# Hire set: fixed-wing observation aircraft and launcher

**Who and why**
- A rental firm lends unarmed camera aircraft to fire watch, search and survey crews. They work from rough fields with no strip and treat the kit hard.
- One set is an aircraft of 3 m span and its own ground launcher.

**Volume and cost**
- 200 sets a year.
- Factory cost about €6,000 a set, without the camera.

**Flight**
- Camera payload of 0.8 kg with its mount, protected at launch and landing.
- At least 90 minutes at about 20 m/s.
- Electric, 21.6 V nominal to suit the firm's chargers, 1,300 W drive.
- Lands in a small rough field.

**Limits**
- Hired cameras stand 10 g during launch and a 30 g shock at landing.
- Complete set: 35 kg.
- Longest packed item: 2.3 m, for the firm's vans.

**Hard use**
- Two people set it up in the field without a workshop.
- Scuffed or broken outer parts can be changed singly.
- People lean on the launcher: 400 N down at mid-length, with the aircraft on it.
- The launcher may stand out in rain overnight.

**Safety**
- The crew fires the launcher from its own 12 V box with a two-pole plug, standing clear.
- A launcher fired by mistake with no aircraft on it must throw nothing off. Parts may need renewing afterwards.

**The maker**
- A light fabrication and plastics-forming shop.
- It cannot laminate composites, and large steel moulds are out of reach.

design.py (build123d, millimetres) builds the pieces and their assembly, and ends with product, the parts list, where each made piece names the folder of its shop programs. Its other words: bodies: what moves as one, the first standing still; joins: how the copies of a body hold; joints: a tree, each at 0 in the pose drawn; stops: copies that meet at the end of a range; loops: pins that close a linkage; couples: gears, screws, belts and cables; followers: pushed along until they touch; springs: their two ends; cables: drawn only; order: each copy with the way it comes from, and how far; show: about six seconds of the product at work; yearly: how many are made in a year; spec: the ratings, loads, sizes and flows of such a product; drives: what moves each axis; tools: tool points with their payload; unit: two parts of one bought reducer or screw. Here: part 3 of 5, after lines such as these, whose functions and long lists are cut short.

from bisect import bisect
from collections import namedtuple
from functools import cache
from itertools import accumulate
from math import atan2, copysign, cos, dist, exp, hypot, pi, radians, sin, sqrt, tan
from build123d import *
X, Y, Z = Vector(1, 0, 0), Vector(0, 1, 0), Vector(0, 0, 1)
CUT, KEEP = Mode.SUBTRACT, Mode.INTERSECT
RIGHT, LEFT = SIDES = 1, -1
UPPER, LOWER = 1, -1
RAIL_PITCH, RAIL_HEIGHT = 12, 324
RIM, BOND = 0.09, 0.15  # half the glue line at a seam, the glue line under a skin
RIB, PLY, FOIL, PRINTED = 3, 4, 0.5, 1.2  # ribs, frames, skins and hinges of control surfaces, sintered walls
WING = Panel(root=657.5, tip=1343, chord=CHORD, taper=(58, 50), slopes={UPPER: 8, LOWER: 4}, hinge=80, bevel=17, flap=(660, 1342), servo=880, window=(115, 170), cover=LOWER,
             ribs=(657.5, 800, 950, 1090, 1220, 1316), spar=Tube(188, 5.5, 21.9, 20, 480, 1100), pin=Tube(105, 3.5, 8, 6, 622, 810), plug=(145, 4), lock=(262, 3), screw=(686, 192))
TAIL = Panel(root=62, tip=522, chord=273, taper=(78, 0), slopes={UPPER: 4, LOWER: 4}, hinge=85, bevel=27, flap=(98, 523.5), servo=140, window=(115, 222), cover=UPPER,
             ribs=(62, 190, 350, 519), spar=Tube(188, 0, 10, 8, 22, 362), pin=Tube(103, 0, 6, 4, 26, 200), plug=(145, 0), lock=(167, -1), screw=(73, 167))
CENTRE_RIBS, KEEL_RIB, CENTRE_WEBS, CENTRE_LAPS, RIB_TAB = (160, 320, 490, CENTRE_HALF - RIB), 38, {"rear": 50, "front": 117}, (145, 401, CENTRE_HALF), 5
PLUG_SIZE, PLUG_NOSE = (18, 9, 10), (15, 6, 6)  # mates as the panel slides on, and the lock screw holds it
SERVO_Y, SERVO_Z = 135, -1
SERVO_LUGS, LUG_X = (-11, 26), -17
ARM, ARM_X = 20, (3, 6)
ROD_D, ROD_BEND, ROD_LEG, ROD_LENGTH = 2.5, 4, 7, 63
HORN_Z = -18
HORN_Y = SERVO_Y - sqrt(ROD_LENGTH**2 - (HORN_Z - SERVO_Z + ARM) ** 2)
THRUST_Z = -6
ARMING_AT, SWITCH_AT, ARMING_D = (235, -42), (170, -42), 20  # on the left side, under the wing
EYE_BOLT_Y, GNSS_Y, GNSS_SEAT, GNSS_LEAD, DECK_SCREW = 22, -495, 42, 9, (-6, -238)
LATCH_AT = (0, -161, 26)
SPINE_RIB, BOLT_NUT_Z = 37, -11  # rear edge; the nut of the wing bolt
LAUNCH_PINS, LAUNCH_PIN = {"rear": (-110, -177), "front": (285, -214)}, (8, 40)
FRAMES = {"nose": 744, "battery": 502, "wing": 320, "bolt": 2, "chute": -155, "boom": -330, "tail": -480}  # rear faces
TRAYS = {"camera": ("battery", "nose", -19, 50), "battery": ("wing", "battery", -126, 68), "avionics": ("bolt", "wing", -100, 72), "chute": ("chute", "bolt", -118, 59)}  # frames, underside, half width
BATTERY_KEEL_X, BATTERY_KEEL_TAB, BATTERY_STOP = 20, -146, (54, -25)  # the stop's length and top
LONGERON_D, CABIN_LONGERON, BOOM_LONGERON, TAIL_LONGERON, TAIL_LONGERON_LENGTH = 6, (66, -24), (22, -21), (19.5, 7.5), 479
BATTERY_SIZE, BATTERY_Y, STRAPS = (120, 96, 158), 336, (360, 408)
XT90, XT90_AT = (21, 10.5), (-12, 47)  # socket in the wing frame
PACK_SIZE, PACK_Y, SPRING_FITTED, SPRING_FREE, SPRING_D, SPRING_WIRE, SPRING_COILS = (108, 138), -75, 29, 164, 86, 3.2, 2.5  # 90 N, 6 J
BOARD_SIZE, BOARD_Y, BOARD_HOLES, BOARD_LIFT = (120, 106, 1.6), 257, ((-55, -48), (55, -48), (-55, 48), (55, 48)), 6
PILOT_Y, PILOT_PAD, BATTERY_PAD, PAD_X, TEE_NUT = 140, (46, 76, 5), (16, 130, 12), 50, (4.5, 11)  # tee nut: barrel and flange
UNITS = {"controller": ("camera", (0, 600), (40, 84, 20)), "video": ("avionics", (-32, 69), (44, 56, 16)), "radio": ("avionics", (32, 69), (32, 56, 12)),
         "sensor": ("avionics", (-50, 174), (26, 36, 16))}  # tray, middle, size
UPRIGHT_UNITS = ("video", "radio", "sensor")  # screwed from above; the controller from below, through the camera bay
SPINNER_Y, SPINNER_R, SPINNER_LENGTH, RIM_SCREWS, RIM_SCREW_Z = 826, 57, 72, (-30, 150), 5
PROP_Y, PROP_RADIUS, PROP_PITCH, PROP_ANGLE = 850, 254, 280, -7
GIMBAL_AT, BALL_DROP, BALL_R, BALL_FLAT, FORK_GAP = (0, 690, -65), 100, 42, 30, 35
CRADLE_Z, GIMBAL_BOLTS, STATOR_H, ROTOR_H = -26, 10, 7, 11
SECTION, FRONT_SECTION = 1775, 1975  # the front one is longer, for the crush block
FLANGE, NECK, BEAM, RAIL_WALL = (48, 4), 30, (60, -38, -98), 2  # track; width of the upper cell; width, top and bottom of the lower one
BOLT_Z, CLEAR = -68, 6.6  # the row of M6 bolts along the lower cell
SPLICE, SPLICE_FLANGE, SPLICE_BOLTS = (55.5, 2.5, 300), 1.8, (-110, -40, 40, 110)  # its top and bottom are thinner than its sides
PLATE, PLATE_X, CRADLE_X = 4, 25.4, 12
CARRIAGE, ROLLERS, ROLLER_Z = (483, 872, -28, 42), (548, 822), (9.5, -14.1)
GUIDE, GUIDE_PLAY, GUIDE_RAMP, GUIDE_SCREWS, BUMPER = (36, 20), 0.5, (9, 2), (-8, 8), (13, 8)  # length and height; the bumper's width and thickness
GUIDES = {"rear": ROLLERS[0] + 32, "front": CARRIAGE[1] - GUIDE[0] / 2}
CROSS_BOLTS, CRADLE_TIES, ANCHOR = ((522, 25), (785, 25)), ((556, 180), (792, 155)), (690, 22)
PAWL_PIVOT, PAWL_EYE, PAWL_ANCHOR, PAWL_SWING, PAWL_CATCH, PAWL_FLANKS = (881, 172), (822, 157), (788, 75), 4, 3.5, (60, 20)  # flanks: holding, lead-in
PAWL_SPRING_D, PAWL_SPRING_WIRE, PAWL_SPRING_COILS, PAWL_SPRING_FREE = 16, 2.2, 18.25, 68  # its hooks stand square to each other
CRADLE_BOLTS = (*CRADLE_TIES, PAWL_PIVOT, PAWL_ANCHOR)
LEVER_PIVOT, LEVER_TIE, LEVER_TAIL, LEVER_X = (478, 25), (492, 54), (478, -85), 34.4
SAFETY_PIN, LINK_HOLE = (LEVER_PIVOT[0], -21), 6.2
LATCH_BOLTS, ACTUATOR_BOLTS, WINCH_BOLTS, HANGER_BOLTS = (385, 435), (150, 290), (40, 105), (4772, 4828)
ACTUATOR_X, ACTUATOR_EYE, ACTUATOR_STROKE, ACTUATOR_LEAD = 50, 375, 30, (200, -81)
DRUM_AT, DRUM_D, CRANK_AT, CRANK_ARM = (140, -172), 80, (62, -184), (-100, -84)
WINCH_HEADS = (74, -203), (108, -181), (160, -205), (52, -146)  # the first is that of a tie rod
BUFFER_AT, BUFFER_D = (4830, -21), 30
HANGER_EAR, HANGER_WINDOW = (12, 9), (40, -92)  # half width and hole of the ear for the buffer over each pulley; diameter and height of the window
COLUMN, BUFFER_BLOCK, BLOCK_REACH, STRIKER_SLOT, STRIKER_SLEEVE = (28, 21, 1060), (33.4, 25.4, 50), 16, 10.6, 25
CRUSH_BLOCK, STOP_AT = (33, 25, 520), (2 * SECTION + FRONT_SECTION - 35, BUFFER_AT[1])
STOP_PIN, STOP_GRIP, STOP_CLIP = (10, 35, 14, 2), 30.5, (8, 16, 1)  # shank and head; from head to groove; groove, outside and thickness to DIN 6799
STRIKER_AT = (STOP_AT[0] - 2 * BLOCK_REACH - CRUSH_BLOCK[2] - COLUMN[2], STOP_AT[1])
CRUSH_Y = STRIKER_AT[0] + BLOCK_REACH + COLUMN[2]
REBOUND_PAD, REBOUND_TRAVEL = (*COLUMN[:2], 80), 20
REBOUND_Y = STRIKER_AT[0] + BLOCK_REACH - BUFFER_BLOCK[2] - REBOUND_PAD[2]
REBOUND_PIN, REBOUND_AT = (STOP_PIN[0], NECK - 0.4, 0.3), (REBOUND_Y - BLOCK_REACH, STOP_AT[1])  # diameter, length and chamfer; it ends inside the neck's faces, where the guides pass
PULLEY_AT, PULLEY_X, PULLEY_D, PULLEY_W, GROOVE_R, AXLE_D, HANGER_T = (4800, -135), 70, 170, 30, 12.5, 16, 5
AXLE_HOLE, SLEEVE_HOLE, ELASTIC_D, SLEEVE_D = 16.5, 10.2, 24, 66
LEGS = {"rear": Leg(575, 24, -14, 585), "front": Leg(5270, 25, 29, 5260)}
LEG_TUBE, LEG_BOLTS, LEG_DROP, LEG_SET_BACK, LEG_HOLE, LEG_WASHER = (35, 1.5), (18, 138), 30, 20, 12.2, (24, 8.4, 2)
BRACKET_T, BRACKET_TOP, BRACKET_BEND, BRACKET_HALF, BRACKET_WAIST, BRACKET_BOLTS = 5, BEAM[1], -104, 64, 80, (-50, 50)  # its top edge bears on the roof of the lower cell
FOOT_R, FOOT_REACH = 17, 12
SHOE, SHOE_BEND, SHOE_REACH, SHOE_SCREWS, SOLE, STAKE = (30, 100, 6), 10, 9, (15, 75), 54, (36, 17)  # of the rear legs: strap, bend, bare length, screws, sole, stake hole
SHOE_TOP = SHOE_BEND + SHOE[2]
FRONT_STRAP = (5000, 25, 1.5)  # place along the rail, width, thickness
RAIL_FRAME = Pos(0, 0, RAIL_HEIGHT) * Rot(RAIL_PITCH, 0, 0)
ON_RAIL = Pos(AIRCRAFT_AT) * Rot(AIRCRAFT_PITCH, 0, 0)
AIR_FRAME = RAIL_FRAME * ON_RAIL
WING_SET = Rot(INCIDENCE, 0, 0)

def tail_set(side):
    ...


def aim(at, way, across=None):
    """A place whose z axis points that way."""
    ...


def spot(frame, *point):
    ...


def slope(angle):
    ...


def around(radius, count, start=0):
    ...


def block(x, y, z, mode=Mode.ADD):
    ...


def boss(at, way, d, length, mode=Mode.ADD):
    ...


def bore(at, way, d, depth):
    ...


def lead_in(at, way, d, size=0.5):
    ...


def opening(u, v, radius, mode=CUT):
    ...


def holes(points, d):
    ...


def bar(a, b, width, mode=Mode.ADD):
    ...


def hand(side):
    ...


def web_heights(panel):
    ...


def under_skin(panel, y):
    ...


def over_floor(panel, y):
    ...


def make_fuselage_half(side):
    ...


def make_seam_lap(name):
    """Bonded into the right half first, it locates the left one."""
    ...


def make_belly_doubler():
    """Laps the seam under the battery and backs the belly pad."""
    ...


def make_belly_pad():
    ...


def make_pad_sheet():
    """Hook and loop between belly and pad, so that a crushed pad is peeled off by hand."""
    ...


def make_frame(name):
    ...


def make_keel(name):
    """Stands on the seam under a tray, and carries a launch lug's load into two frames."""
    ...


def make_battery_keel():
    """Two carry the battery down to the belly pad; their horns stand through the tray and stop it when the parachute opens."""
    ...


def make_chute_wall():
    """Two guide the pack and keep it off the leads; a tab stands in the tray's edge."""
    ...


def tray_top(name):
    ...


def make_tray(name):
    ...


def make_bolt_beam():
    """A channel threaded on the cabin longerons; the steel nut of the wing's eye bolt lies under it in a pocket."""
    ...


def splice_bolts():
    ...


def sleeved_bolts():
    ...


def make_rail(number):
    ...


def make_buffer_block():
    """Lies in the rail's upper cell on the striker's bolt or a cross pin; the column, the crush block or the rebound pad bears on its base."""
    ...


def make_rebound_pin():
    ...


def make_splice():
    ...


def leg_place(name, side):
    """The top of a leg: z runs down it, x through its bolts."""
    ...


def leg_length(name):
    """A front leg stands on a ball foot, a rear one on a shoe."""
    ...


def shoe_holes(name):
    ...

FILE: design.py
def make_leg(name):
    size, wall = LEG_TUBE
    with BuildPart() as leg:
        with BuildSketch():
            RectangleRounded(size, size, 1)
            Rectangle(size - 2 * wall, size - 2 * wall, mode=CUT)
        extrude(amount=leg_length(name))
        for z in LEG_BOLTS:
            bore((-size, 0, z), X, LEG_HOLE, 2 * size)
        for z in shoe_holes(name):
            bore((0, -size, z), Y, CLEAR, 2 * size)
    return leg.part


SHOE_HALF = SHOE[0] / 2 / cos(radians(LEGS["rear"].splay))


def on_strap(up, out=0):
    """A point of a shoe's strap, which leans with the leg; it counts from the top of the bend."""
    lean = radians(LEGS["rear"].splay)
    return out * cos(lean) - up * sin(lean), out * sin(lean) + up * cos(lean)


def strap_outline():
    return [(-SHOE_HALF, 0), (SHOE_HALF, 0), on_strap(SHOE[1], SHOE[0] / 2), on_strap(SHOE[1], -SHOE[0] / 2)]


def shoe_screws(side):
    return [(side * x, -SHOE_BEND, SHOE_TOP + z) for x, z in (on_strap(SHOE_REACH + up) for up in SHOE_SCREWS)]


def sole_sketch():
    with BuildSketch() as sole:
        Rectangle(2 * SHOE_HALF, SOLE, align=(Align.CENTER, Align.MIN))
        fillet(sole.vertices().group_by(Axis.Y)[-1], 12)
        holes([(0, STAKE[0])], STAKE[1])
    return sole.sketch


def make_shoe(side):
    # A 16 x 400 stake through each sole takes the recoil; the stakes stand in the ground and are not drawn
    thick = SHOE[2]
    with BuildPart() as shoe:
        extrude(sole_sketch(), thick)
        revolve(shoe.faces().sort_by(Axis.Y)[0], Axis((0, 0, SHOE_TOP), -X), 90)
        with BuildSketch(Plane((0, -SHOE_BEND, SHOE_TOP), x_dir=X, z_dir=-Y)):
            Polygon(*strap_outline(), align=None)
        extrude(amount=thick)
        for at in shoe_screws(RIGHT):
            bore(at, -Y, 6, thick)
        hand(side)
    return shoe.part


def make_front_strap():
    """Laid over the front rail; a stake through its lower end, not drawn, holds the rail down against recoil."""
    (y, width, thick), (beam, top, bottom) = FRONT_STRAP, BEAM
    low = 8 - spot(RAIL_FRAME, 0, y, 0).Z / cos(radians(RAIL_PITCH))
    with BuildPart() as strap:
        with BuildSketch(Plane.XZ):
            for t, mode in ((thick, Mode.ADD), (0, CUT)):
                half = [(FLANGE[0] / 2 + t, t), (beam / 2 + 0.1 + t, top), (beam / 2 + 0.1 + t, bottom), (10 + t, low - t)]
                Polygon(*[(-x, z) for x, z in half], *half[::-1], align=None, mode=mode)
        extrude(amount=width / 2, both=True)
    return strap.part


def flange_sketch(name):
    """A bracket's flange narrows to a strap behind the leg; x runs down from the bend, y along the rail."""
    rake, shift = radians(LEGS[name].rake), LEGS[name].bracket - LEGS[name].y
    middle = lambda down: (down - LEG_DROP) * tan(rake) - LEG_SET_BACK * sin(rake)
    bolts = [LEG_DROP + (z - LEG_BOLTS[0]) * cos(rake) for z in LEG_BOLTS]
    edge = lambda end: [*((down, shift + end * BRACKET_HALF) for down in (0, LEG_DROP / 2)), *((down, middle(down) + end * LEG_TUBE[0] / 2 / cos(rake)) for down in (BRACKET_WAIST, bolts[1] + 16))]
    with BuildSketch() as flange:
        Polygon(*edge(-1), *edge(1)[::-1], align=None)
        fillet([v for v in flange.vertices() if v.X > 0], 6)
        holes([(down, middle(down)) for down in bolts], 8.4)
    return flange.sketch


def make_leg_bracket(name, side):
    leg, x = LEGS[name], BEAM[0] / 2
    bend = Axis((x + 2 * BRACKET_T, leg.y, BRACKET_BEND), -Y)
    down, out = (-Z).rotate(Axis.Y, -leg.splay), X.rotate(Axis.Y, -leg.splay)
    with BuildPart() as bracket:
        block((x, x + BRACKET_T), (leg.bracket - BRACKET_HALF, leg.bracket + BRACKET_HALF), (BRACKET_BEND, BRACKET_TOP))
        revolve(bracket.faces().sort_by(Axis.Z)[0], bend, leg.splay)
        extrude(Plane(bend.position - out * 2 * BRACKET_T, x_dir=down, z_dir=out) * flange_sketch(name), BRACKET_T, dir=out)
        for dy in BRACKET_BOLTS:
            bore((0, leg.bracket + dy, BOLT_Z), X, CLEAR, 40)
        hand(side)
    return bracket.part


def make_carriage_plate():
    y0, y1, z0, z1 = CARRIAGE
    with BuildPart() as plate:
        with BuildSketch() as outline:
            nose = STRIKER_AT[1] - BUFFER_D / 2  # it backs the whole of the bumper
            Polygon((y0, 8), (ROLLERS[0] - 18, z0), (y1 - 40, z0), (y1 - 28, nose), (y1, nose), (y1, z1 - 8), (y1 - 30, z1), (y0, z1), align=None)
            fillet(outline.vertices(), 5)
            holes([(y, z) for y in ROLLERS for z in ROLLER_Z], 6.2)
            holes(CROSS_BOLTS, CLEAR)
            holes(guide_screws(), 4)
            holes([ANCHOR], AXLE_HOLE)
        extrude(amount=PLATE)
    return plate.part


def guide_screws():
    return [(y + dy, STRIKER_AT[1]) for y in GUIDES.values() for dy in GUIDE_SCREWS]


def make_guide(name):
    """Slides on the rail's neck, and its ramps ride over the joints; a front one wraps the plate's edge as the bumper that meets the striker."""
    half, face, (run, rise) = GUIDE[0] / 2, NECK / 2 + GUIDE_PLAY - PLATE_X, GUIDE_RAMP
    front = half + (BUMPER[1] if name == "front" else 0)
    bumper = [(BUMPER[0], half), (BUMPER[0], front)] if name == "front" else []
    with BuildPart() as guide:
        with BuildSketch():
            Polygon((face + rise, -half), (0, -half), (0, half), *bumper, (face + rise, front), (face, front - run), (face, run - half), align=None)
        extrude(amount=GUIDE[1] / 2, both=True)
        for y in GUIDE_SCREWS:
            bore((0, y, 0), -X, 2.8, -face)
    return guide.part


def launch_pin(name):
    p = spot(ON_RAIL, 0, *LAUNCH_PINS[name])
    return p.Y, p.Z


def make_cradle_frame():
    """Two forks, open to the front, push the aircraft by its pins."""
    (rear, front), (rear_tie, front_tie), slot = CROSS_BOLTS, CRADLE_TIES, LAUNCH_PIN[0] + 0.5
    foot = (rear[0] + 16, rear[1])
    with BuildPart() as frame:
        with BuildSketch():
            bar(rear, front, 24)
            with Locations(ANCHOR):
                Circle(19)
            bar(foot, rear_tie, 22)
            bar(rear_tie, (front[0] - 10, front[1] + 5), 18)
            bar(front, front_tie, 30)
            for name, tie in (("rear", rear_tie), ("front", front_tie)):
                y, z = launch_pin(name)
                bar(tie, (y - 6, z - 6), 22)
                if name == "front":  # its arm deepens toward the post, for a wing that is leant on
                    Polygon(tie, (tie[0], tie[1] - 30), (y - 6, z - 14), align=None)
                opening((y - 19, y + 14), (z - 17, z + 11), 4, Mode.ADD)
                with Locations((y + 20, z)):
                    SlotCenterToCenter(40, slot, mode=CUT)
                Polygon((y + 8, z), (y + 15, z - 7), (y + 15, z + 7), align=None, mode=CUT)
            holes([*CROSS_BOLTS, *CRADLE_BOLTS], CLEAR)
            holes([ANCHOR], AXLE_HOLE)
        extrude(amount=PLATE)
    return frame.part


def make_pawl():
    """Its nose stands before the front launch pin; the slot in its tail ends its swing on a spacer."""
    (y, z), (hold, lead), r = launch_pin("front"), PAWL_FLANKS, LAUNCH_PIN[0] / 2
    under, tip = z - r - 0.5, z - r + PAWL_CATCH
    on_flank = lambda at: (y + r / sin(radians(hold)) + (at - z) / slope(hold), at)
    crest = on_flank(tip)[0] + 1
    toe = crest + (tip - under + 1) / slope(lead)
    pivot, tail = Vector(PAWL_PIVOT), Vector(CRADLE_TIES[1])
    slot = [tuple(pivot + (tail - pivot).rotate(Axis.Z, turn))[:2] for turn in (0.1, PAWL_SWING - 0.1)]
    with BuildPart() as pawl:
        with BuildSketch():
            bar(slot[0], PAWL_PIVOT, 20)
            bar(*slot, 20)
            Polygon((pivot.X, pivot.Y - 10), (toe, under - 8), (toe, under - 1), (crest, tip), on_flank(tip), on_flank(under), (y - 10, under), (pivot.X, pivot.Y + 10), align=None)
            bar(*slot, 10.4, CUT)
            holes([PAWL_PIVOT], 10.3)
            holes([PAWL_EYE], 5)
        extrude(amount=PLATE)
    return pawl.part


def make_tube(d, inside, length):
    with BuildPart() as tube:
        with BuildSketch():
            Circle(d / 2)
            if inside:
                Circle(inside / 2, mode=CUT)
        extrude(amount=length)
    return tube.part


SPACERS = {"Cradle spacer": (10, 7, 2 * CRADLE_X), "Carriage spacer": (10, 7, PLATE_X - CRADLE_X - PLATE), "Pivot spacer": (10, 7, BEAM[0]),
           "Lever spacer": (10, 7, 2 * LEVER_X), "Leg sleeve": (12, 9, LEG_TUBE[0] - 0.2), "Actuator sleeve": (10, 7, BEAM[0] - 1), "Rail sleeve": (10, 7, BEAM[0] - 0.2),
           "Link bush": (6, 4.2, PLATE + 1), "Rod bush": (6, 4.2, 14), "Pawl spacer": (14, 11, CRADLE_X - PLATE / 2 - 0.2),
           "Pulley spacer": (20, 17, PULLEY_X - 0.3 - BEAM[0] / 2 - HANGER_T), "Anchor sleeve": (20, 17, PULLEY_X + PULLEY_W - PLATE_X - PLATE),
           "Buffer spacer": (12, 9, PULLEY_X + PULLEY_W - BEAM[0] / 2 - HANGER_T)}
ROLLER_HEAD, ROLLER_AXLE, ROLLER_THREAD = (9.5, 1.2), 20, 11
ROLLER_KEY, ROLLER_PILOT = (3.05, 3), (3.1, 4)  # socket for a 3 mm key to ISO 2936, which holds the axle while its nut is turned


def make_roller_axle():
    with BuildPart() as axle:
        boss((0, 0, 0), -Z, *ROLLER_HEAD)
        boss((0, 0, 0), Z, 6, ROLLER_AXLE)
        chamfer(axle.edges().sort_by(Axis.Z)[-1], 0.6)
        with BuildSketch(Plane.XY.offset(ROLLER_AXLE)):
            RegularPolygon(ROLLER_KEY[0] / 2, 6, major_radius=False)
        extrude(amount=-ROLLER_KEY[1], mode=CUT)
        radius, floor = ROLLER_PILOT[0] / 2, ROLLER_AXLE - ROLLER_PILOT[1]
        with BuildSketch(Plane.XZ):
            Polygon((0, floor - radius / slope(59)), (radius, floor), (radius, ROLLER_AXLE), (0, ROLLER_AXLE), align=None)
        revolve(axis=Axis.Z, mode=CUT)
    return axle.part


def make_latch_bracket():
    a, b = LATCH_BOLTS
    with BuildPart() as bracket:
        with BuildSketch() as outline:
            y, z = LEVER_PIVOT
            Polygon((a - 12, BOLT_Z - 12), (b + 14, BOLT_Z - 12), (y + 12, SAFETY_PIN[1] - 10), (y + 14, z + 12), (y - 16, z + 12), (a - 12, BOLT_Z + 16), align=None)
            fillet(outline.vertices(), 6)
            holes([(a, BOLT_Z), (b, BOLT_Z), LEVER_PIVOT, SAFETY_PIN], CLEAR)
        extrude(amount=PLATE)
    return bracket.part


def make_release_lever():
    """The hook lies in line with the pivot, so that the pull doesn't open it."""
    y, z = CROSS_BOLTS[0]
    with BuildPart() as lever:
        with BuildSketch():
            bar(LEVER_PIVOT, LEVER_TAIL, 20)
            bar(LEVER_PIVOT, LEVER_TIE, 24)
            Polygon((LEVER_PIVOT[0], z + 6), (y + 5.8, z + 6), (y + 5.8, z - 5), (y + 11, z - 5), (y + 21, z + 10), (y + 14, z + 22), (LEVER_TIE[0] + 4, LEVER_TIE[1] + 11), align=None)
            holes([LEVER_PIVOT], 6.2)
            holes([LEVER_TIE, SAFETY_PIN], CLEAR)
            holes([LEVER_TAIL], 4)
        extrude(amount=PLATE)
    return lever.part


def make_release_link():
    eyes = (ACTUATOR_EYE, LEVER_TAIL[1]), LEVER_TAIL
    with BuildPart() as link:
        with BuildSketch():
            bar(*eyes, 18)
            holes(eyes[:1], 4)
            holes(eyes[1:], LINK_HOLE)
        extrude(amount=PLATE)
    return link.part


def make_pulley_hanger():
    (a, b), (y, z), (ear, ear_hole) = HANGER_BOLTS, PULLEY_AT, HANGER_EAR
    with BuildPart() as hanger:
        with BuildSketch() as outline:
            Polygon((a - 14, BOLT_Z + 16), (a - 14, BOLT_Z - 20), (y - 20, z - 22), (y + 20, z - 22), (b + 14, BOLT_Z - 20),
                    (b + 14, BUFFER_AT[1] + ear), (BUFFER_AT[0] - ear, BUFFER_AT[1] + ear), (BUFFER_AT[0] - 2 * ear, BOLT_Z + 16), align=None)
            fillet(outline.vertices(), 8)
            holes([(a, BOLT_Z), (b, BOLT_Z)], CLEAR)
            holes([PULLEY_AT], AXLE_HOLE)
            holes([BUFFER_AT], ear_hole)
            holes([(y, HANGER_WINDOW[1])], HANGER_WINDOW[0])
        extrude(amount=HANGER_T)
    return hanger.part


AXLE_HALF, AXLE_THREAD, AXLE_RELIEF = PULLEY_X + PULLEY_W + 0.3, (10, 16), (7.7, 2.5)

def make_cross_axle():
    with BuildPart() as axle:
        boss((0, 0, -AXLE_HALF), Z, AXLE_D, 2 * AXLE_HALF)
        chamfer(axle.edges().filter_by(GeomType.CIRCLE), 0.5)
        for end in SIDES:
            boss((0, 0, end * AXLE_HALF), end * Z, *AXLE_THREAD)
            bore((0, 0, end * AXLE_HALF), end * Z, AXLE_D, AXLE_RELIEF[1])
            boss((0, 0, end * AXLE_HALF), end * Z, *AXLE_RELIEF)
        ends = axle.edges().filter_by(GeomType.CIRCLE).sort_by(Axis.Z)
        chamfer([ends[0], ends[-1]], 1)
    return axle.part


PULLEY_BORE, PULLEY_PITCH = AXLE_D + 0.2, PULLEY_D + 4


def make_pulley():
    with BuildPart() as pulley:
        with BuildSketch(Plane.XZ):
            Polygon((PULLEY_BORE / 2, 0), (PULLEY_D / 2, 0), (PULLEY_D / 2, PULLEY_W), (PULLEY_BORE / 2, PULLEY_W), align=None)
            with Locations((PULLEY_PITCH / 2, PULLEY_W / 2)):
                Circle(GROOVE_R, mode=CUT)
        revolve(axis=Axis.Z)
        lead_in((0, 0, PULLEY_W), -Z, PULLEY_BORE)
    return pulley.part


def make_end_plug():
    inside = BEAM[0] - 2 * RAIL_WALL
    with BuildPart() as plug:
        with BuildSketch():
            RectangleRounded(BEAM[0], BEAM[0], 2)
        extrude(amount=-2)
        with BuildSketch():
            RectangleRounded(inside - 2 * BOND, inside - 2 * BOND, 2)
            RectangleRounded(inside - 4, inside - 4, 1, mode=CUT)
        extrude(amount=12)
        block((-15, 15), (-11, 11), (0, 8))
        block((-13, 13), (-9, 9), (-3, 9), CUT)
    return plug.part


def make_actuator_body():
    wall, z, (a, b) = BEAM[0] / 2, LEVER_TAIL[1], ACTUATOR_BOLTS
    with BuildPart() as body:
        block((wall, wall + 34), (a - 12, a + 20), (z - 13, z + 24))  # mounting block
        fillet(body.edges().filter_by(Axis.X), 3)
        with BuildSketch(Plane.YZ.offset(wall + 34)):
            with Locations((a + 4, z)):
                RegularPolygon(5, 6, major_radius=False)
        extrude(amount=4)
        block((wall, wall + 10), (a - 12, b + 10), (z - 6, BOLT_Z + 10))
        with BuildSketch(Plane.XZ.offset(-a - 20)):  # gear case
            bar((ACTUATOR_X + 2, z), (ACTUATOR_X + 2, z + 38), 43.6)
        extrude(amount=-20)
        boss((ACTUATOR_X + 2, a + 40, z + 38), Y, 39, 3)  # the seam of the motor's can
        boss((ACTUATOR_X + 2, a + 43, z + 38), Y, 42, 92)
        boss((ACTUATOR_X, b, z), Y, 26, 5)  # band
        boss((ACTUATOR_X, a, z), Y, 24, ACTUATOR_EYE - 18 - a)
        bore((ACTUATOR_X, a + 60, z), Y, 14.1, 200)
        for y in ACTUATOR_BOLTS:
            bore((wall, y, BOLT_Z), X, 6, 12)
    return body.part


def make_actuator_rod():
    with BuildPart() as rod:
        boss((ACTUATOR_X, ACTUATOR_BOLTS[0] + 62, LEVER_TAIL[1]), Y, 14, ACTUATOR_EYE + 9 - ACTUATOR_BOLTS[0] - 62)
        for side in SIDES:
            block((ACTUATOR_X + side * 6, ACTUATOR_X + side * 9), (ACTUATOR_EYE - 12, ACTUATOR_EYE + 12), (-100, -70), CUT)
        bore((ACTUATOR_X - 10, ACTUATOR_EYE, LEVER_TAIL[1]), X, LINK_HOLE, 20)
    return rod.part


def make_safety_pin():
    with BuildPart() as pin:
        boss((0, 0, 0), -Z, 6, 14)
        chamfer(pin.edges().sort_by(Axis.Z)[0], 0.6)
        boss((0, 0, 0), Z, 10, 16)
        boss((0, 0, 16), Z, 16, 3)
        boss((0, 0, 19), Z, 5, 3)
    return pin.part


def make_winch_frame():
    wall, (a, b), (y, z) = BEAM[0] / 2, WINCH_BOLTS, DRUM_AT
    with BuildPart() as frame:
        with BuildSketch(Plane.YZ):
            Polygon((a - 14, BOLT_Z + 12), (a - 14, BEAM[2]), (CRANK_AT[0] - 18, z + 40), (CRANK_AT[0] - 18, CRANK_AT[1] - 18), (y - 25, z - 50), (y + 28, z - 38), (y + 36, z + 40), (y + 20, BEAM[2] - 6),
                    (b + 14, BEAM[2] - 6), (b + 14, BOLT_Z + 12), align=None)
            holes([(a, BOLT_Z), (b, BOLT_Z)], CLEAR)
            holes([DRUM_AT, CRANK_AT], 12.1)
        extrude(amount=wall + 3, both=True)
        block((-wall, wall), (0, 200), (-250, BEAM[2] - 3), CUT)
        block((-wall, wall), (0, 200), (BEAM[2], 0), CUT)
        boss((-wall, *WINCH_HEADS[0]), X, 8, 2 * wall)
        for side in SIDES:
            block((side * wall, side * (wall + 8)), (a - 14, y + 4), (BEAM[2] - 9, BEAM[2] - 6))  # ledge
            with BuildSketch(Plane.YZ.offset(side * (wall + 3))):
                with Locations(*WINCH_HEADS):
                    RegularPolygon(5, 6, major_radius=False)
            extrude(amount=4, dir=side * X)
    return frame.part


WINCH_CENTRES = hypot(DRUM_AT[0] - CRANK_AT[0], DRUM_AT[1] - CRANK_AT[1])


def make_winch_drum():
    with BuildPart() as drum:
        boss((-37, 0, 0), X, 12, 74)
        boss((-29.5, 0, 0), X, DRUM_D, 59)
        boss((-29.5, 0, 0), X, 112, 2)
        boss((23.5, 0, 0), X, 2 * 0.8 * WINCH_CENTRES - 0.2, 6)
        for side in SIDES:
            boss((side * 33.3, 0, 0), side * X, 20, 6)
    return drum.part


def make_winch_crank():
    with BuildPart() as crank:
        boss((-62, 0, 0), X, 12, 99)
        boss((21.5, 0, 0), X, 2 * 0.2 * WINCH_CENTRES - 0.2, 8)
        boss((33.3, 0, 0), X, 18, 5)
        boss((-33.3, 0, 0), -X, 30, 14)
        with BuildSketch(Plane.YZ.offset(-62)):
            bar((0, 0), CRANK_ARM, 22)
        extrude(amount=6)
        boss((-62, *CRANK_ARM), -X, 12, 12)
        boss((-72, *CRANK_ARM), -X, 26, 90)
    return crank.part


# ================================================================ bought parts


def make_servo_case():
    """Its shaft points along x."""
    with BuildPart() as case:
        block((-35, 0), (-7.5, 22.5), (-5, 5))
        chamfer(case.edges().filter_by(Axis.X), 1)
        block((LUG_X - 3, LUG_X + 3), (SERVO_LUGS[0] - 2.8, SERVO_LUGS[1] + 2.8), (-1, 1))
        for y in SERVO_LUGS:
            bore((LUG_X, y, -1), Z, 2.4, 2)
        bore((0, 0, 0), -X, 6.06, 6)
    return case.part


def make_servo_output():
    with BuildPart() as output:
        boss((-5.8, 0, 0), X, 6, 9)
        with BuildSketch(Plane.YZ.offset(ARM_X[0])):
            Circle(4.5)
            bar((0, 0), (0, -ARM), 6)
            holes([(0, -ARM)], ROD_D + 0.1)
        extrude(amount=ARM_X[1] - ARM_X[0])
    return output.part


def make_case(width, length, tall, radius=2):
    with BuildPart() as case:
        with BuildSketch():
            RectangleRounded(width, length, radius)
        extrude(amount=tall)
    return case.part


def make_unit(name):
    width, length, tall = UNITS[name][2]
    with BuildPart() as unit:
        with BuildSketch():
            RectangleRounded(width, length, 3)
        extrude(amount=tall)
        with BuildSketch():
            SlotOverall(length + 16, 10, rotation=90)
            holes([(0, end * (length / 2 + 4)) for end in SIDES], 3.2 if name in UPRIGHT_UNITS else 3)
        extrude(amount=2 if name in UPRIGHT_UNITS else 4.5)
        if name in ("controller", "video"):  # cooling fins
            with Locations((0, 0, tall)), GridLocations(5, 1, 7, 1):
                Box(2.6, length - 12, 8, mode=CUT)
    return unit.part


def make_autopilot():
    with BuildPart() as pilot:
        with BuildSketch():
            RectangleRounded(50, 82, 8)
        extrude(amount=16)
        chamfer(pilot.edges().group_by(Axis.Z)[-1], 1.5)
        with Locations((0, 0, 16)), GridLocations(26, 16, 2, 4):  # keyed sockets
            Box(11, 4.5, 4, mode=CUT)
    return pilot.part


def make_strap():
    width, tall = BATTERY_SIZE[0], BATTERY_SIZE[2] + PLY
    with BuildPart() as strap:
        with BuildSketch(Plane.XZ):
            RectangleRounded(width + 3, tall + 3, 1.6)
            Rectangle(width, tall, mode=CUT)
        extrude(amount=10, both=True)
    return strap.part


def make_flanged(d, length, flange, thick):
    """A round body along -z under a head."""
    with BuildPart() as part:
        boss((0, 0, 0), Z, flange, thick)
        chamfer(part.edges().sort_by(Axis.Z)[-1], min(thick, flange) / 5)
        boss((0, 0, 0), -Z, d, length)
    return part.part


def make_arming_socket():
    with BuildPart() as socket:
        boss((0, 0, 0), Z, ARMING_D + 6, 2)
        boss((0, 0, 0), -Z, ARMING_D + 0.3, 18)
        bore((0, 0, 2), -Z, 14, 12)
    return socket.part


def make_main_switch():
    with BuildPart() as switch:
        boss((0, 0, 0), Z, ARMING_D + 3, 2)
        boss((0, 0, 0), -Z, ARMING_D + 0.3, 18)
        with BuildSketch(Plane.XZ):
            Polygon((-7, 2), (7, 2), (7, 6), (0, 3.5), (-7, 3), align=None)
        extrude(amount=5.5, both=True)
    return switch.part


def make_panel_plug():
    with BuildPart() as plug:
        add(make_case(*PLUG_SIZE, 1))
        with BuildSketch():
            RectangleRounded(*PLUG_NOSE[:2], 1)
        extrude(amount=-PLUG_NOSE[2])
        chamfer(plug.faces().sort_by(Axis.Z)[0].edges(), 0.8)
    return plug.part


def make_panel_socket():
    with BuildPart() as socket:
        add(make_case(*PLUG_SIZE, 1))
        with BuildSketch(Plane.XY.offset(PLUG_SIZE[2])):
            RectangleRounded(PLUG_NOSE[0] + 0.2, PLUG_NOSE[1] + 0.2, 1)
        extrude(amount=-PLUG_NOSE[2] - 0.5, mode=CUT)
    return socket.part


def make_satellite_antenna():
    with BuildPart() as antenna:
        boss((0, 0, 0), Z, 44, 14)
        chamfer(antenna.edges().sort_by(Axis.Z)[-1], 2)
        boss((0, 0, 0), Z, 38, 44)
        fillet(antenna.edges().sort_by(Axis.Z)[-1], 3)
        boss((0, 0, 0), -Z, 28, 2)
    return antenna.part


def make_battery_socket():
    with BuildPart() as socket:
        add(make_case(*XT90, 15, 1.5))
        block((-9, 9), (-4, 4), (5, 15), CUT)
    return socket.part


def make_battery_plug():
    with BuildPart() as plug:
        add(make_case(*XT90, 22, 1.5))
        block((-9.02, 9.02), (-4.02, 4.02), (-10, 0))
    return plug.part


def make_probe():
    with BuildPart() as probe:
        with BuildLine(Plane.YZ):
            FilletPolyline((0, 0), (0, -16), (125, -16), radius=8)
        with BuildSketch():
            Circle(2)
        sweep()
        boss((0, 0, 8), -Z, 6, 12)
    return probe.part


def make_eye_bolt(d, length, ring, cord, collar):
    with BuildPart() as bolt:
        boss((0, 0, 0), -Z, d, length)
        boss((0, 0, 0), Z, collar, 5)
        with Locations(aim((0, 0, 2 + ring / 2), Y)):
            Torus(ring / 2 - cord / 2, cord / 2)
    return bolt.part


def make_foot():
    inside = LEG_TUBE[0] - 2 * LEG_TUBE[1]
    with BuildPart() as foot:
        with Locations((0, 0, FOOT_REACH)):
            Sphere(FOOT_R)
        block((-30, 30), (-30, 30), (-20, 0), CUT)
        block((-LEG_TUBE[0] / 2, LEG_TUBE[0] / 2), (-LEG_TUBE[0] / 2, LEG_TUBE[0] / 2), (0, 3))
        block((-inside / 2, inside / 2), (-inside / 2, inside / 2), (-18, 0))
    return foot.part


HEADS = {"ISO4762": {3: (5.5, 3, 2.5), 4: (7, 4, 3), 6: (10, 6, 5), 8: (13, 8, 6), 10: (16, 10, 8)}, "ISO7380": {3: (5.7, 1.65, 2), 4: (7.6, 2.2, 2.5), 6: (10.5, 3.3, 4)},
         "TAPPING": {2.2: (4.2, 1.8, 1.4), 2.9: (5.5, 2.4, 1.8), 3.5: (6.6, 2.9, 2.2)}}  # across, high, drive
NUTS = {"ISO10511 M4": (4, 7, 5), "ISO10511 M6": (6, 10, 7), "ISO10511 M8": (8, 13, 9.2), "ISO10511 M10": (10, 16, 11.4), "ISO4032 M8": (8, 13, 6.8), "ISO4035 M6x0.75": (6, 10, 3.2)}  # thread, flats, high


@cache
def make_screw(name):
    kind, size = name.split()
    d, length = map(float, size.lstrip("M").split("x"))
    across, high, drive = HEADS[kind][d]
    tip, crown = (0.8 * d, 0.4 * d) if kind == "TAPPING" else (0.12 * d, 0.12 * d), 0.1 if kind == "ISO4762" else 0.5
    with BuildPart() as screw:
        with BuildSketch(Plane.XZ):
            Polygon((0, -length), (d / 2 - tip[1], -length), (d / 2, tip[0] - length), (d / 2, 0), (across / 2, 0), (across / 2, high * (1 - crown)), (across / 2 - high * crown, high), (0, high), align=None)
        revolve(axis=Axis.Z)
        with BuildSketch(Plane.XY.offset(high)):
            if kind == "TAPPING":
                Rectangle(drive * 1.4, drive / 3)
                Rectangle(drive / 3, drive * 1.4)
            else:
                RegularPolygon(drive / 2, 6, major_radius=False)
        extrude(amount=-0.55 * high, mode=CUT)
    return screw.part


@cache
def make_nut(name):
    d, flats, high = NUTS[name]
    with BuildPart() as nut:
        with BuildSketch():
            RegularPolygon(flats / 2, 6, major_radius=False)
        extrude(amount=0.74 * high if "10511" in name else high)
        boss((0, 0, 0), Z, 0.92 * flats, high)
        bore((0, 0, 0), Z, d, high)
    return nut.part


def make_wing_nut():
    with BuildPart() as nut:
        Cone(6, 5.5, 7.8, align=(Align.CENTER, Align.CENTER, Align.MIN))
        with BuildSketch(Plane.XZ):
            Polygon((4, 1), (15, 8), (15, 15.6), (9, 15.6), (4, 7.8), align=None)
            mirror(about=Plane.YZ)
        extrude(amount=1.2, both=True)
        bore((0, 0, 0), Z, 6, 8)
    return nut.part


def make_insert(d, length):
    with BuildPart() as insert:
        boss((0, 0, 0), -Z, d + 1, length)
        bore((0, 0, 0), -Z, d, length)
    return insert.part


def make_tee_nut():
    with BuildPart() as nut:
        boss((0, 0, 0), Z, TEE_NUT[0], PLY - 0.2)
        boss((0, 0, 0), -Z, TEE_NUT[1], 1)
        bore((0, 0, -1), Z, 3, PLY + 1)
    return nut.part


def make_set_screw():
    with BuildPart() as screw:
        boss((0, 0, 0), -Z, 4, 8)
        chamfer(screw.edges().sort_by(Axis.Z)[0], 0.45)
        with BuildSketch():
            RegularPolygon(1, 6, major_radius=False)
        extrude(amount=-2, mode=CUT)
    return screw.part


def make_dowel(d, length):
    with BuildPart() as dowel:
        boss((0, 0, 0), Z, d, length)
        chamfer(dowel.edges().filter_by(GeomType.CIRCLE), d / 10)
    return dowel.part


def make_stop_pin():
    groove, _, thick = STOP_CLIP
    with BuildPart() as pin:
        add(make_flanged(*STOP_PIN))
        chamfer(pin.edges().sort_by(Axis.Z)[0], 0.8)
        bore((0, 0, -STOP_GRIP), -Z, STOP_PIN[2], thick + 0.05)
        boss((0, 0, -STOP_GRIP), -Z, groove, thick + 0.05)
    return pin.part


def make_stop_clip():
    groove, outside, thick = STOP_CLIP
    with BuildPart() as clip:
        with BuildSketch():
            Circle(outside / 2)
            Circle(groove / 2, mode=CUT)
            Rectangle(outside, 0.85 * groove, align=(Align.MIN, Align.CENTER), mode=CUT)
        extrude(amount=thick)
    return clip.part


def make_isolator():
    with BuildPart() as isolator:
        boss((0, 0, 0), Z, 10, 10)
        boss((0, 0, 10), Z, 3, 6)
        bore((0, 0, 0), Z, 3, 4.7)
    return isolator.part


# ================================================================ places

WING_FRAME = AIR_FRAME * WING_SET
PANELS = [(panel, side) for panel in (WING, TAIL) for side in SIDES]
GIMBAL = AIR_FRAME * Pos(GIMBAL_AT)
STOWED = GIMBAL * Rot(-90, 0, 0)
BALL = STOWED * Pos(0, 0, -BALL_DROP)
LATCH = AIR_FRAME * aim(LATCH_AT, Y, Z)
PACK_Z = tray_top("chute") + 3 + SPRING_FITTED + PLY
BOARD_Z = tray_top("avionics") + BOARD_LIFT
BEARING_X = PLATE_X - 1.6 - 6
LINK_X = LEVER_X + PLATE + 0.5
LARGE_WASHER, SLEEVE_X = (30, 10.5, 2.5), NECK / 2 + 0.3
STRIKER_HALF = SLEEVE_X + STRIKER_SLEEVE + LARGE_WASHER[2]


def panel_frame(panel, side):
    return WING_FRAME if panel == WING else AIR_FRAME * tail_set(side)


def on_panel(panel, side, x, y=0, z=0, turn=(0, 0, 0)):
    """A place on a panel, x outboard; on the left side the piece is turned over by turn."""
    return panel_frame(panel, side) * Pos(side * x, y, z) * Rot(*(turn if side == LEFT else (0, 0, 0)))


def spanwise(panel, side, x, y=0, z=0, thick=0):
    """For flat pieces that lie across the span from x to x + thick, and for tubes that run outboard from x."""
    return panel_frame(panel, side) * (aim((x if side == RIGHT else -x - thick, y, z), X, Y) if thick else aim((side * x, y, z), side * X, Y))


def flap_middle(panel):
    return sum(panel.flap) / 2


def hinge_z(panel):
    return under_skin(panel, panel.hinge) - FOIL / 2 - 0.01


def flap_skin_place(panel, side, face):
    z = (under_skin(panel, 0) if face == UPPER else over_floor(panel, 0)) + face * FOIL / 2 / cos(radians(panel.slopes[face]))
    return on_panel(panel, side, flap_middle(panel), 0, z) * Rot(face * panel.slopes[face], 0, 0) * Rot(0, 90 - 90 * side, 0)


def web_place(panel, side):
    return panel_frame(panel, side) * aim((side * (panel.root + panel.tip) / 2, panel.hinge + 6 + RIB / 2, sum(web_heights(panel)) / 2), -side * Y, side * X)


def rod_place(panel, side):
    along = Vector(0, SERVO_Y - HORN_Y, SERVO_Z - ARM - HORN_Z).normalized()
    return panel_frame(panel, side) * aim((side * (panel.servo + ARM_X[1] + 0.3), HORN_Y, HORN_Z), along.cross(side * X), along)


def shaft(y, x=0, z=0):
    return AIR_FRAME * aim((x, y, THRUST_Z + z), Y, X)


def across(x, y, z, side=RIGHT):
    """On the launcher, facing outward on that side."""
    return RAIL_FRAME * aim((side * x, y, z), side * X, Y)


def shoe_place(side):
    lean = LEGS["rear"].splay
    seat = RAIL_FRAME * leg_place("rear", side) * Pos(0, -side * (LEG_TUBE[0] / 2 - LEG_TUBE[1] + SHOE_BEND), leg_length("rear") + SHOE_REACH)
    return seat * aim((0, 0, 0), (slope(lean), 0, -1), (side, 0, side * slope(lean))) * Pos(0, 0, -SHOE_TOP)


def along_rail(y, way=1):
    return RAIL_FRAME * aim((0, y, STRIKER_AT[1]), way * Y, Z)


def plate_places(x, thick=PLATE):
    return [RAIL_FRAME * aim((at, 0, 0), X, Y) for at in (x, -x - thick)]


def copies(piece, places):
    return [place * piece for place in places]


WALL = BEAM[0] / 2
# Bolts across the launcher, from the right: size, half the grip, places
THROUGH_BOLTS = {
    "Splice": ("ISO4762 M6x70", WALL, [(y, BOLT_Z) for y in splice_bolts()]),  # cross pins, only snug: the sections butt under the elastics' pull
    "Bracket": ("ISO4762 M6x80", WALL + BRACKET_T, [(leg.bracket + dy, BOLT_Z) for leg in LEGS.values() for dy in BRACKET_BOLTS]),
    "Hanger": ("ISO4762 M6x80", WALL + HANGER_T, [(y, BOLT_Z) for y in HANGER_BOLTS]),
    "Winch": ("ISO4762 M6x75", WALL + 3, [(y, BOLT_Z) for y in WINCH_BOLTS]),
    "Latch": ("ISO4762 M6x80", WALL + PLATE, [(y, BOLT_Z) for y in LATCH_BOLTS]),
    "Pivot": ("ISO4762 M6x90", LEVER_X + PLATE + 0.2, [LEVER_PIVOT]),
    "Lever": ("ISO4762 M6x90", LEVER_X + PLATE, [LEVER_TIE]),
    "Catch": ("ISO4762 M6x90", PLATE_X + PLATE + SPACERS["Carriage spacer"][2] + 1.6, CROSS_BOLTS[:1]),
    "Carriage": ("ISO4762 M6x70", PLATE_X + PLATE, CROSS_BOLTS[1:]),
    "Cradle": ("ISO4762 M6x40", CRADLE_X + PLATE, CRADLE_BOLTS)}
# These have wing nuts, so that the rail parts and the front legs come off by hand
HAND_BOLTS = [*(y for y in splice_bolts() if y % SECTION < SECTION / 2), *(LEGS["front"].bracket + dy for dy in BRACKET_BOLTS)]


def through_bolts(name):
    size, half, places = THROUGH_BOLTS[name]
    return copies(make_screw(size), [across(half, *p) for p in places])


def nut_places(name, by_hand=False):
    _, half, places = THROUGH_BOLTS[name]
    return [across(half, y, z, LEFT) for y, z in places if (y in HAND_BOLTS) == by_hand]


def through_nuts(name):
    return copies(make_nut("ISO10511 M6"), nut_places(name))


AXLES = PULLEY_AT, ANCHOR
ROLLER_PLACES = [(y, z, side) for side in SIDES for y in ROLLERS for z in ROLLER_Z]
LEG_PLACES = [RAIL_FRAME * leg_place(name, side) for name in LEGS for side in SIDES]
GIMBAL_HOLES = around(GIMBAL_BOLTS, 3, 90)
PAWL_SPRING_FITTED = round(dist(PAWL_EYE, PAWL_ANCHOR) + PAWL_SPRING_WIRE + 2.5, 1)  # from the far side of the spacer to the near side of the eye
PAWL_SPRING = RAIL_FRAME * aim((0, *PAWL_ANCHOR), Vector(0, *PAWL_EYE) - Vector(0, *PAWL_ANCHOR), X) * Pos(0, 0, -5 - PAWL_SPRING_WIRE / 2) * Rot(0, 0, 90)

if __name__ == "__main__":
    tube_of = lambda t: make_tube(t.d, t.bore, t.end - t.start)
    both = lambda panel, place, *sizes, **more: [place(panel, side, *sizes, **more) for side in SIDES]
    frame_at = lambda name: AIR_FRAME * aim((0, FRAMES[name] + PLY, 0), -Y, X)
    on_tray = lambda name, x=0, y=0, lift=0: AIR_FRAME * Pos(x, y, tray_top(name) + lift)
    unit_at = lambda name: on_tray(UNITS[name][0], *UNITS[name][1])
    centre_webs = lambda name: [WING_FRAME * aim((0, CENTRE_WEBS[name] + RIB / 2, 0), -side * Y, side * X) for side in SIDES]
    guides = lambda name: [RAIL_FRAME * Pos(side * PLATE_X, GUIDES[name], STRIKER_AT[1]) * Rot(0, 90 - 90 * side, 0) for side in SIDES]
    on_ears = lambda x: [across(x, *BUFFER_AT, side) for side in SIDES]
    tail_right, tail_left = panel_frame(TAIL, RIGHT), panel_frame(TAIL, LEFT)
    pin_seats = across(LEVER_X + PLATE + SPACERS["Link bush"][2], *LEVER_TAIL), across(LINK_X + PLATE + SPACERS["Rod bush"][2], ACTUATOR_EYE, LEVER_TAIL[1])
    turned = Rot(0, 0, PROP_ANGLE)
    prop, spinner, cross = shaft(PROP_Y) * turned, shaft(SPINNER_Y) * turned, PLATE_X + PLATE
    assembly = Compound(children=[
        # launcher
        RAIL_FRAME * make_rail(0),  # Rear rail-1
        RAIL_FRAME * Pos(0, SECTION, 0) * make_rail(1),  # Middle rail-1
        RAIL_FRAME * Pos(0, 2 * SECTION, 0) * make_rail(2),  # Front rail-1
        *copies(make_splice(), [RAIL_FRAME * aim((0, k * SECTION - SPLICE[2] / 2, BOLT_Z), Y, X) for k in (1, 2)]),  # Splice
        *through_bolts("Splice"),  # Splice bolt
        *through_nuts("Splice"),  # Splice nut
        *copies(make_tube(*SPACERS["Rail sleeve"]), [across(-SPACERS["Rail sleeve"][2] / 2, y, BOLT_Z) for y in sleeved_bolts()]),  # Rail sleeve
        RAIL_FRAME * make_leg_bracket("rear", RIGHT),  # Right rear leg bracket-1
        RAIL_FRAME * make_leg_bracket("rear", LEFT),  # Left rear leg bracket-1
        RAIL_FRAME * make_leg_bracket("front", RIGHT),  # Right front leg bracket-1
        RAIL_FRAME * make_leg_bracket("front", LEFT),  # Left front leg bracket-1
        *through_bolts("Bracket"),  # Bracket bolt
        *through_nuts("Bracket"),  # Bracket nut
        *copies(make_wing_nut(), nut_places("Splice", True) + nut_places("Bracket", True)),  # Wing nut
        *copies(make_leg("rear"), LEG_PLACES[:2]),  # Rear leg
        *copies(make_leg("front"), LEG_PLACES[2:]),  # Front leg
        *copies(make_foot(), [place * Pos(0, 0, leg_length("front")) for place in LEG_PLACES[2:]]),  # Foot
        shoe_place(RIGHT) * make_shoe(RIGHT),  # Right shoe-1
        shoe_place(LEFT) * make_shoe(LEFT),  # Left shoe-1
        RAIL_FRAME * Pos(0, FRONT_STRAP[0], 0) * make_front_strap(),  # Front strap-1
        *copies(make_screw("ISO7380 M6x8"), [place * aim((0, -side * LEG_TUBE[0] / 2, z), -side * Y) for place, side in zip(LEG_PLACES, SIDES) for z in shoe_holes("rear")]),  # Shoe screw
        *copies(make_tube(*SPACERS["Leg sleeve"]), [place * aim((-LEG_TUBE[0] / 2, 0, z), X) for place in LEG_PLACES for z in LEG_BOLTS]),  # Leg sleeve
        *copies(make_tube(*LEG_WASHER), [place * aim((LEG_TUBE[0] / 2, 0, z), X) for place in LEG_PLACES for z in LEG_BOLTS]),  # Leg washer
        *copies(make_screw("ISO4762 M8x55"), [place * aim((LEG_TUBE[0] / 2 + LEG_WASHER[2], 0, z), X) for place in LEG_PLACES for z in LEG_BOLTS]),  # Leg bolt
        *copies(make_nut("ISO10511 M8"), [place * aim((-LEG_TUBE[0] / 2 - BRACKET_T, 0, z), -X) for place in LEG_PLACES for z in LEG_BOLTS]),  # Leg nut
        RAIL_FRAME * aim((0, 0, BOLT_Z), Y, X) * make_end_plug(),  # End plug-1
        RAIL_FRAME * aim((0, -8, BOLT_Z), Y, X) * make_case(25.8, 17.8, 22, 0.5),  # Release socket-1
        RAIL_FRAME * make_winch_frame(),  # Winch frame-1
        RAIL_FRAME * Pos(0, *DRUM_AT) * make_winch_drum(),  # Winch drum-1
        RAIL_FRAME * Pos(0, *CRANK_AT) * make_winch_crank(),  # Winch crank-1
        *through_bolts("Winch"),  # Winch bolt
        *through_nuts("Winch"),  # Winch nut
        *copies(make_pulley_hanger(), plate_places(WALL, HANGER_T)),  # Pulley hanger
        *through_bolts("Hanger"),  # Hanger bolt
        *through_nuts("Hanger"),  # Hanger nut
        *copies(make_cross_axle(), [across(0, *at) for at in AXLES]),  # Cross axle
        *copies(make_tube(*SPACERS["Pulley spacer"]), [across(WALL + HANGER_T, *PULLEY_AT, side) for side in SIDES]),  # Pulley spacer
        *copies(make_pulley(), [across(PULLEY_X, *PULLEY_AT, side) for side in SIDES]),  # Pulley
        *copies(make_tube(*LARGE_WASHER), [across(AXLE_HALF, *at, side) for at in AXLES for side in SIDES]),  # Axle washer
        *copies(make_nut("ISO10511 M10"), [across(AXLE_HALF + LARGE_WASHER[2], *at, side) for at in AXLES for side in SIDES]),  # Axle nut
        *copies(make_screw("ISO4762 M8x85"), [place * Rot(180, 0, 0) for place in on_ears(WALL)]),  # Buffer bolt
        *copies(make_tube(*SPACERS["Buffer spacer"]), on_ears(WALL + HANGER_T)),  # Buffer spacer
        *copies(make_tube(BUFFER_D, *SPACERS["Buffer spacer"][::2]), on_ears(WALL + HANGER_T)),  # Buffer
        *copies(make_tube(*LEG_WASHER), on_ears(PULLEY_X + PULLEY_W)),  # Buffer washer
        *copies(make_nut("ISO10511 M8"), on_ears(PULLEY_X + PULLEY_W + LEG_WASHER[2])),  # Buffer nut
        *copies(make_buffer_block(), [along_rail(STOP_AT[0] - BLOCK_REACH), along_rail(REBOUND_Y, -1)]),  # Buffer stop
        across(-REBOUND_PIN[1] / 2, *REBOUND_AT) * make_rebound_pin(),  # Rebound pin-1
        along_rail(REBOUND_Y) * make_case(*REBOUND_PAD),  # Rebound pad-1
        across(NECK / 2, *STOP_AT) * make_stop_pin(),  # Stop pin-1
        across(STOP_GRIP - NECK / 2, *STOP_AT, LEFT) * make_stop_clip(),  # Stop clip-1
        along_rail(CRUSH_Y) * make_case(*CRUSH_BLOCK),  # Crush block-1
        along_rail(STRIKER_AT[0] + BLOCK_REACH) * make_case(*COLUMN),  # Buffer column-1
        along_rail(STRIKER_AT[0] + BLOCK_REACH, -1) * make_buffer_block(),  # Buffer pusher-1
        *copies(make_tube(BUFFER_D, 10, STRIKER_SLEEVE), [across(SLEEVE_X, *STRIKER_AT, side) for side in SIDES]),  # Striker sleeve
        *copies(make_tube(*LARGE_WASHER), [across(SLEEVE_X + STRIKER_SLEEVE, *STRIKER_AT, side) for side in SIDES]),  # Striker washer
        across(STRIKER_HALF, *STRIKER_AT) * make_screw("ISO4762 M10x100"),  # Striker bolt-1
        across(STRIKER_HALF, *STRIKER_AT, LEFT) * make_nut("ISO10511 M10"),  # Striker nut-1
        # release
        *copies(make_latch_bracket(), plate_places(WALL)),  # Latch bracket
        *through_bolts("Latch"),  # Latch bolt
        *through_nuts("Latch"),  # Latch nut
        across(-WALL, *LEVER_PIVOT) * make_tube(*SPACERS["Pivot spacer"]),  # Pivot spacer-1
        *through_bolts("Pivot"),  # Pivot bolt
        *through_nuts("Pivot"),  # Pivot nut
        *copies(make_release_lever(), plate_places(LEVER_X)),  # Release lever
        across(-LEVER_X, *LEVER_TIE) * make_tube(*SPACERS["Lever spacer"]),  # Lever spacer-1
        *through_bolts("Lever"),  # Lever bolt
        *through_nuts("Lever"),  # Lever nut
        plate_places(LINK_X)[0] * make_release_link(),  # Release link-1
        across(LEVER_X + PLATE, *LEVER_TAIL) * make_tube(*SPACERS["Link bush"]),  # Link bush-1
        across(LINK_X + PLATE, ACTUATOR_EYE, LEVER_TAIL[1]) * make_tube(*SPACERS["Rod bush"]),  # Rod bush-1
        *copies(make_tube(9, 4.3, 0.8), pin_seats),  # Pin washer
        pin_seats[0] * Pos(0, 0, 0.8) * make_screw("ISO4762 M4x10"),  # Lever pin-1
        pin_seats[1] * Pos(0, 0, 0.8) * make_screw("ISO4762 M4x20"),  # Link pin-1
        across(LEVER_X + PLATE, *SAFETY_PIN) * make_safety_pin(),  # Safety pin-1
        RAIL_FRAME * make_actuator_body(),  # Actuator body-1
        RAIL_FRAME * make_actuator_rod(),  # Actuator rod-1
        *copies(make_tube(*SPACERS["Actuator sleeve"]), [across(RAIL_WALL - WALL, y, BOLT_Z, LEFT) for y in ACTUATOR_BOLTS]),  # Actuator sleeve
        *copies(make_screw("ISO4762 M6x70"), [across(RAIL_WALL - WALL + SPACERS["Actuator sleeve"][2], y, BOLT_Z, LEFT) for y in ACTUATOR_BOLTS]),  # Actuator bolt
        # carriage
        *copies(make_carriage_plate(), plate_places(PLATE_X)),  # Carriage plate
        *copies(make_cradle_frame(), plate_places(CRADLE_X)),  # Cradle frame
        *copies(make_tube(*SPACERS["Cradle spacer"]), [across(-CRADLE_X, *p) for p in (*CROSS_BOLTS, *CRADLE_BOLTS)]),  # Cradle spacer
        *copies(make_tube(*SPACERS["Carriage spacer"]), [across(x, *p, side) for side in SIDES for x, p in ((CRADLE_X + PLATE, CROSS_BOLTS[0]), (CRADLE_X + PLATE, CROSS_BOLTS[1]), (cross, CROSS_BOLTS[0]))]),  # Carriage spacer
        *copies(make_tube(12, 6.4, 1.6), [across(cross + SPACERS["Carriage spacer"][2], *CROSS_BOLTS[0], side) for side in SIDES]),  # Catch washer
        *through_bolts("Catch"),  # Catch bolt
        *through_nuts("Catch"),  # Catch nut
        *through_bolts("Carriage"),  # Carriage bolt
        *through_nuts("Carriage"),  # Carriage nut
        *through_bolts("Cradle"),  # Cradle bolt
        *through_nuts("Cradle"),  # Cradle nut
        *copies(make_roller_axle(), [across(BEARING_X, *p) for p in ROLLER_PLACES]),  # Roller axle
        *copies(make_tube(19, 6, 6), [across(BEARING_X, *p) for p in ROLLER_PLACES]),  # Roller
        *copies(make_tube(12, 6.4, 1.6), [across(PLATE_X - 1.6, *p) for p in ROLLER_PLACES]),  # Roller washer

        *copies(make_nut("ISO10511 M6"), [across(cross, *p) for p in ROLLER_PLACES]),  # Roller nut
        *copies(make_tube(*SPACERS["Anchor sleeve"]), [across(cross, *ANCHOR, side) for side in SIDES]),  # Anchor sleeve
        *copies(make_guide("rear"), guides("rear")),  # Rear guide
        *copies(make_guide("front"), guides("front")),  # Front guide
        *copies(make_screw("TAPPING 3.5x13"), [across(cross, *p, side) for side in SIDES for p in guide_screws()]),  # Guide screw
        plate_places(-PLATE / 2)[0] * make_pawl(),  # Pawl-1
        *copies(make_tube(*SPACERS["Pawl spacer"]), [across(PLATE / 2 + 0.1, *PAWL_PIVOT, side) for side in SIDES]),  # Pawl spacer
        PAWL_SPRING * make_tube(PAWL_SPRING_D, PAWL_SPRING_D - 2 * PAWL_SPRING_WIRE, PAWL_SPRING_FITTED),  # Pawl spring-1
        # fuselage
        AIR_FRAME * make_fuselage_half(RIGHT),  # Right fuselage half-1
        AIR_FRAME * make_fuselage_half(LEFT),  # Left fuselage half-1
        frame_at("nose") * make_frame("nose"),  # Nose frame-1
        frame_at("battery") * make_frame("battery"),  # Battery frame-1
        frame_at("wing") * make_frame("wing"),  # Wing frame-1
        frame_at("bolt") * make_frame("bolt"),  # Bolt frame-1
        frame_at("chute") * make_frame("chute"),  # Chute frame-1
        frame_at("boom") * make_frame("boom"),  # Boom frame-1
        frame_at("tail") * make_frame("tail"),  # Tail frame-1
        on_tray("camera", lift=-PLY) * make_tray("camera"),  # Camera tray-1
        on_tray("battery", lift=-PLY) * make_tray("battery"),  # Battery tray-1
        on_tray("avionics", lift=-PLY) * make_tray("avionics"),  # Avionics tray-1
        on_tray("chute", lift=-PLY) * make_tray("chute"),  # Chute tray-1
        AIR_FRAME * aim((0, 0, 0), X, Y) * make_keel("rear"),  # Rear keel-1
        AIR_FRAME * aim((0, 0, 0), X, Y) * make_keel("front"),  # Front keel-1
        *copies(make_battery_keel(), [AIR_FRAME * aim((side * BATTERY_KEEL_X, 0, 0), X, Y) for side in SIDES]),  # Battery keel
        *copies(make_chute_wall(), [AIR_FRAME * aim((side * (TRAYS["chute"][3] - RIB / 2), 0, 0), X, Y) for side in SIDES]),  # Chute wall
        AIR_FRAME * make_seam_lap("nose spine"),  # Nose spine lap-1
        AIR_FRAME * make_seam_lap("cabin spine"),  # Cabin spine lap-1
        AIR_FRAME * make_seam_lap("waist spine"),  # Waist spine lap-1
        AIR_FRAME * make_seam_lap("boom spine"),  # Boom spine lap-1
        AIR_FRAME * make_seam_lap("tail spine"),  # Tail spine lap-1
        AIR_FRAME * make_seam_lap("cabin belly"),  # Cabin belly lap-1
        AIR_FRAME * make_seam_lap("waist belly"),  # Waist belly lap-1
        AIR_FRAME * make_seam_lap("boom belly"),  # Boom belly lap-1
        AIR_FRAME * make_seam_lap("tail belly"),  # Tail belly lap-1
        AIR_FRAME * make_belly_doubler(),  # Belly doubler-1
        AIR_FRAME * make_belly_pad(),  # Belly pad-1
        AIR_FRAME * make_pad_sheet(),  # Pad sheet-1
        *copies(make_tube(LONGERON_D, 4, FRAMES["battery"] + PLY - FRAMES["chute"]), [AIR_FRAME * aim((side * CABIN_LONGERON[0], FRAMES["chute"], CABIN_LONGERON[1]), Y) for side in SIDES]),  # Cabin longeron
        *copies(make_tube(LONGERON_D, 4, FRAMES["chute"] + PLY - FRAMES["tail"]), [AIR_FRAME * aim((side * BOOM_LONGERON[0], FRAMES["tail"], BOOM_LONGERON[1]), Y) for side in SIDES]),  # Boom longeron
        *copies(make_tube(LONGERON_D, 4, TAIL_LONGERON_LENGTH), [AIR_FRAME * aim((side * TAIL_LONGERON[0], FRAMES["boom"] + PLY, TAIL_LONGERON[1]), -Y) for side in SIDES]),  # Tail longeron
        AIR_FRAME * make_bolt_beam(),  # Bolt beam-1
        AIR_FRAME * aim((0, EYE_BOLT_Y, BOLT_NUT_Z), -Z, X) * make_nut("ISO4032 M8"),  # Beam nut-1
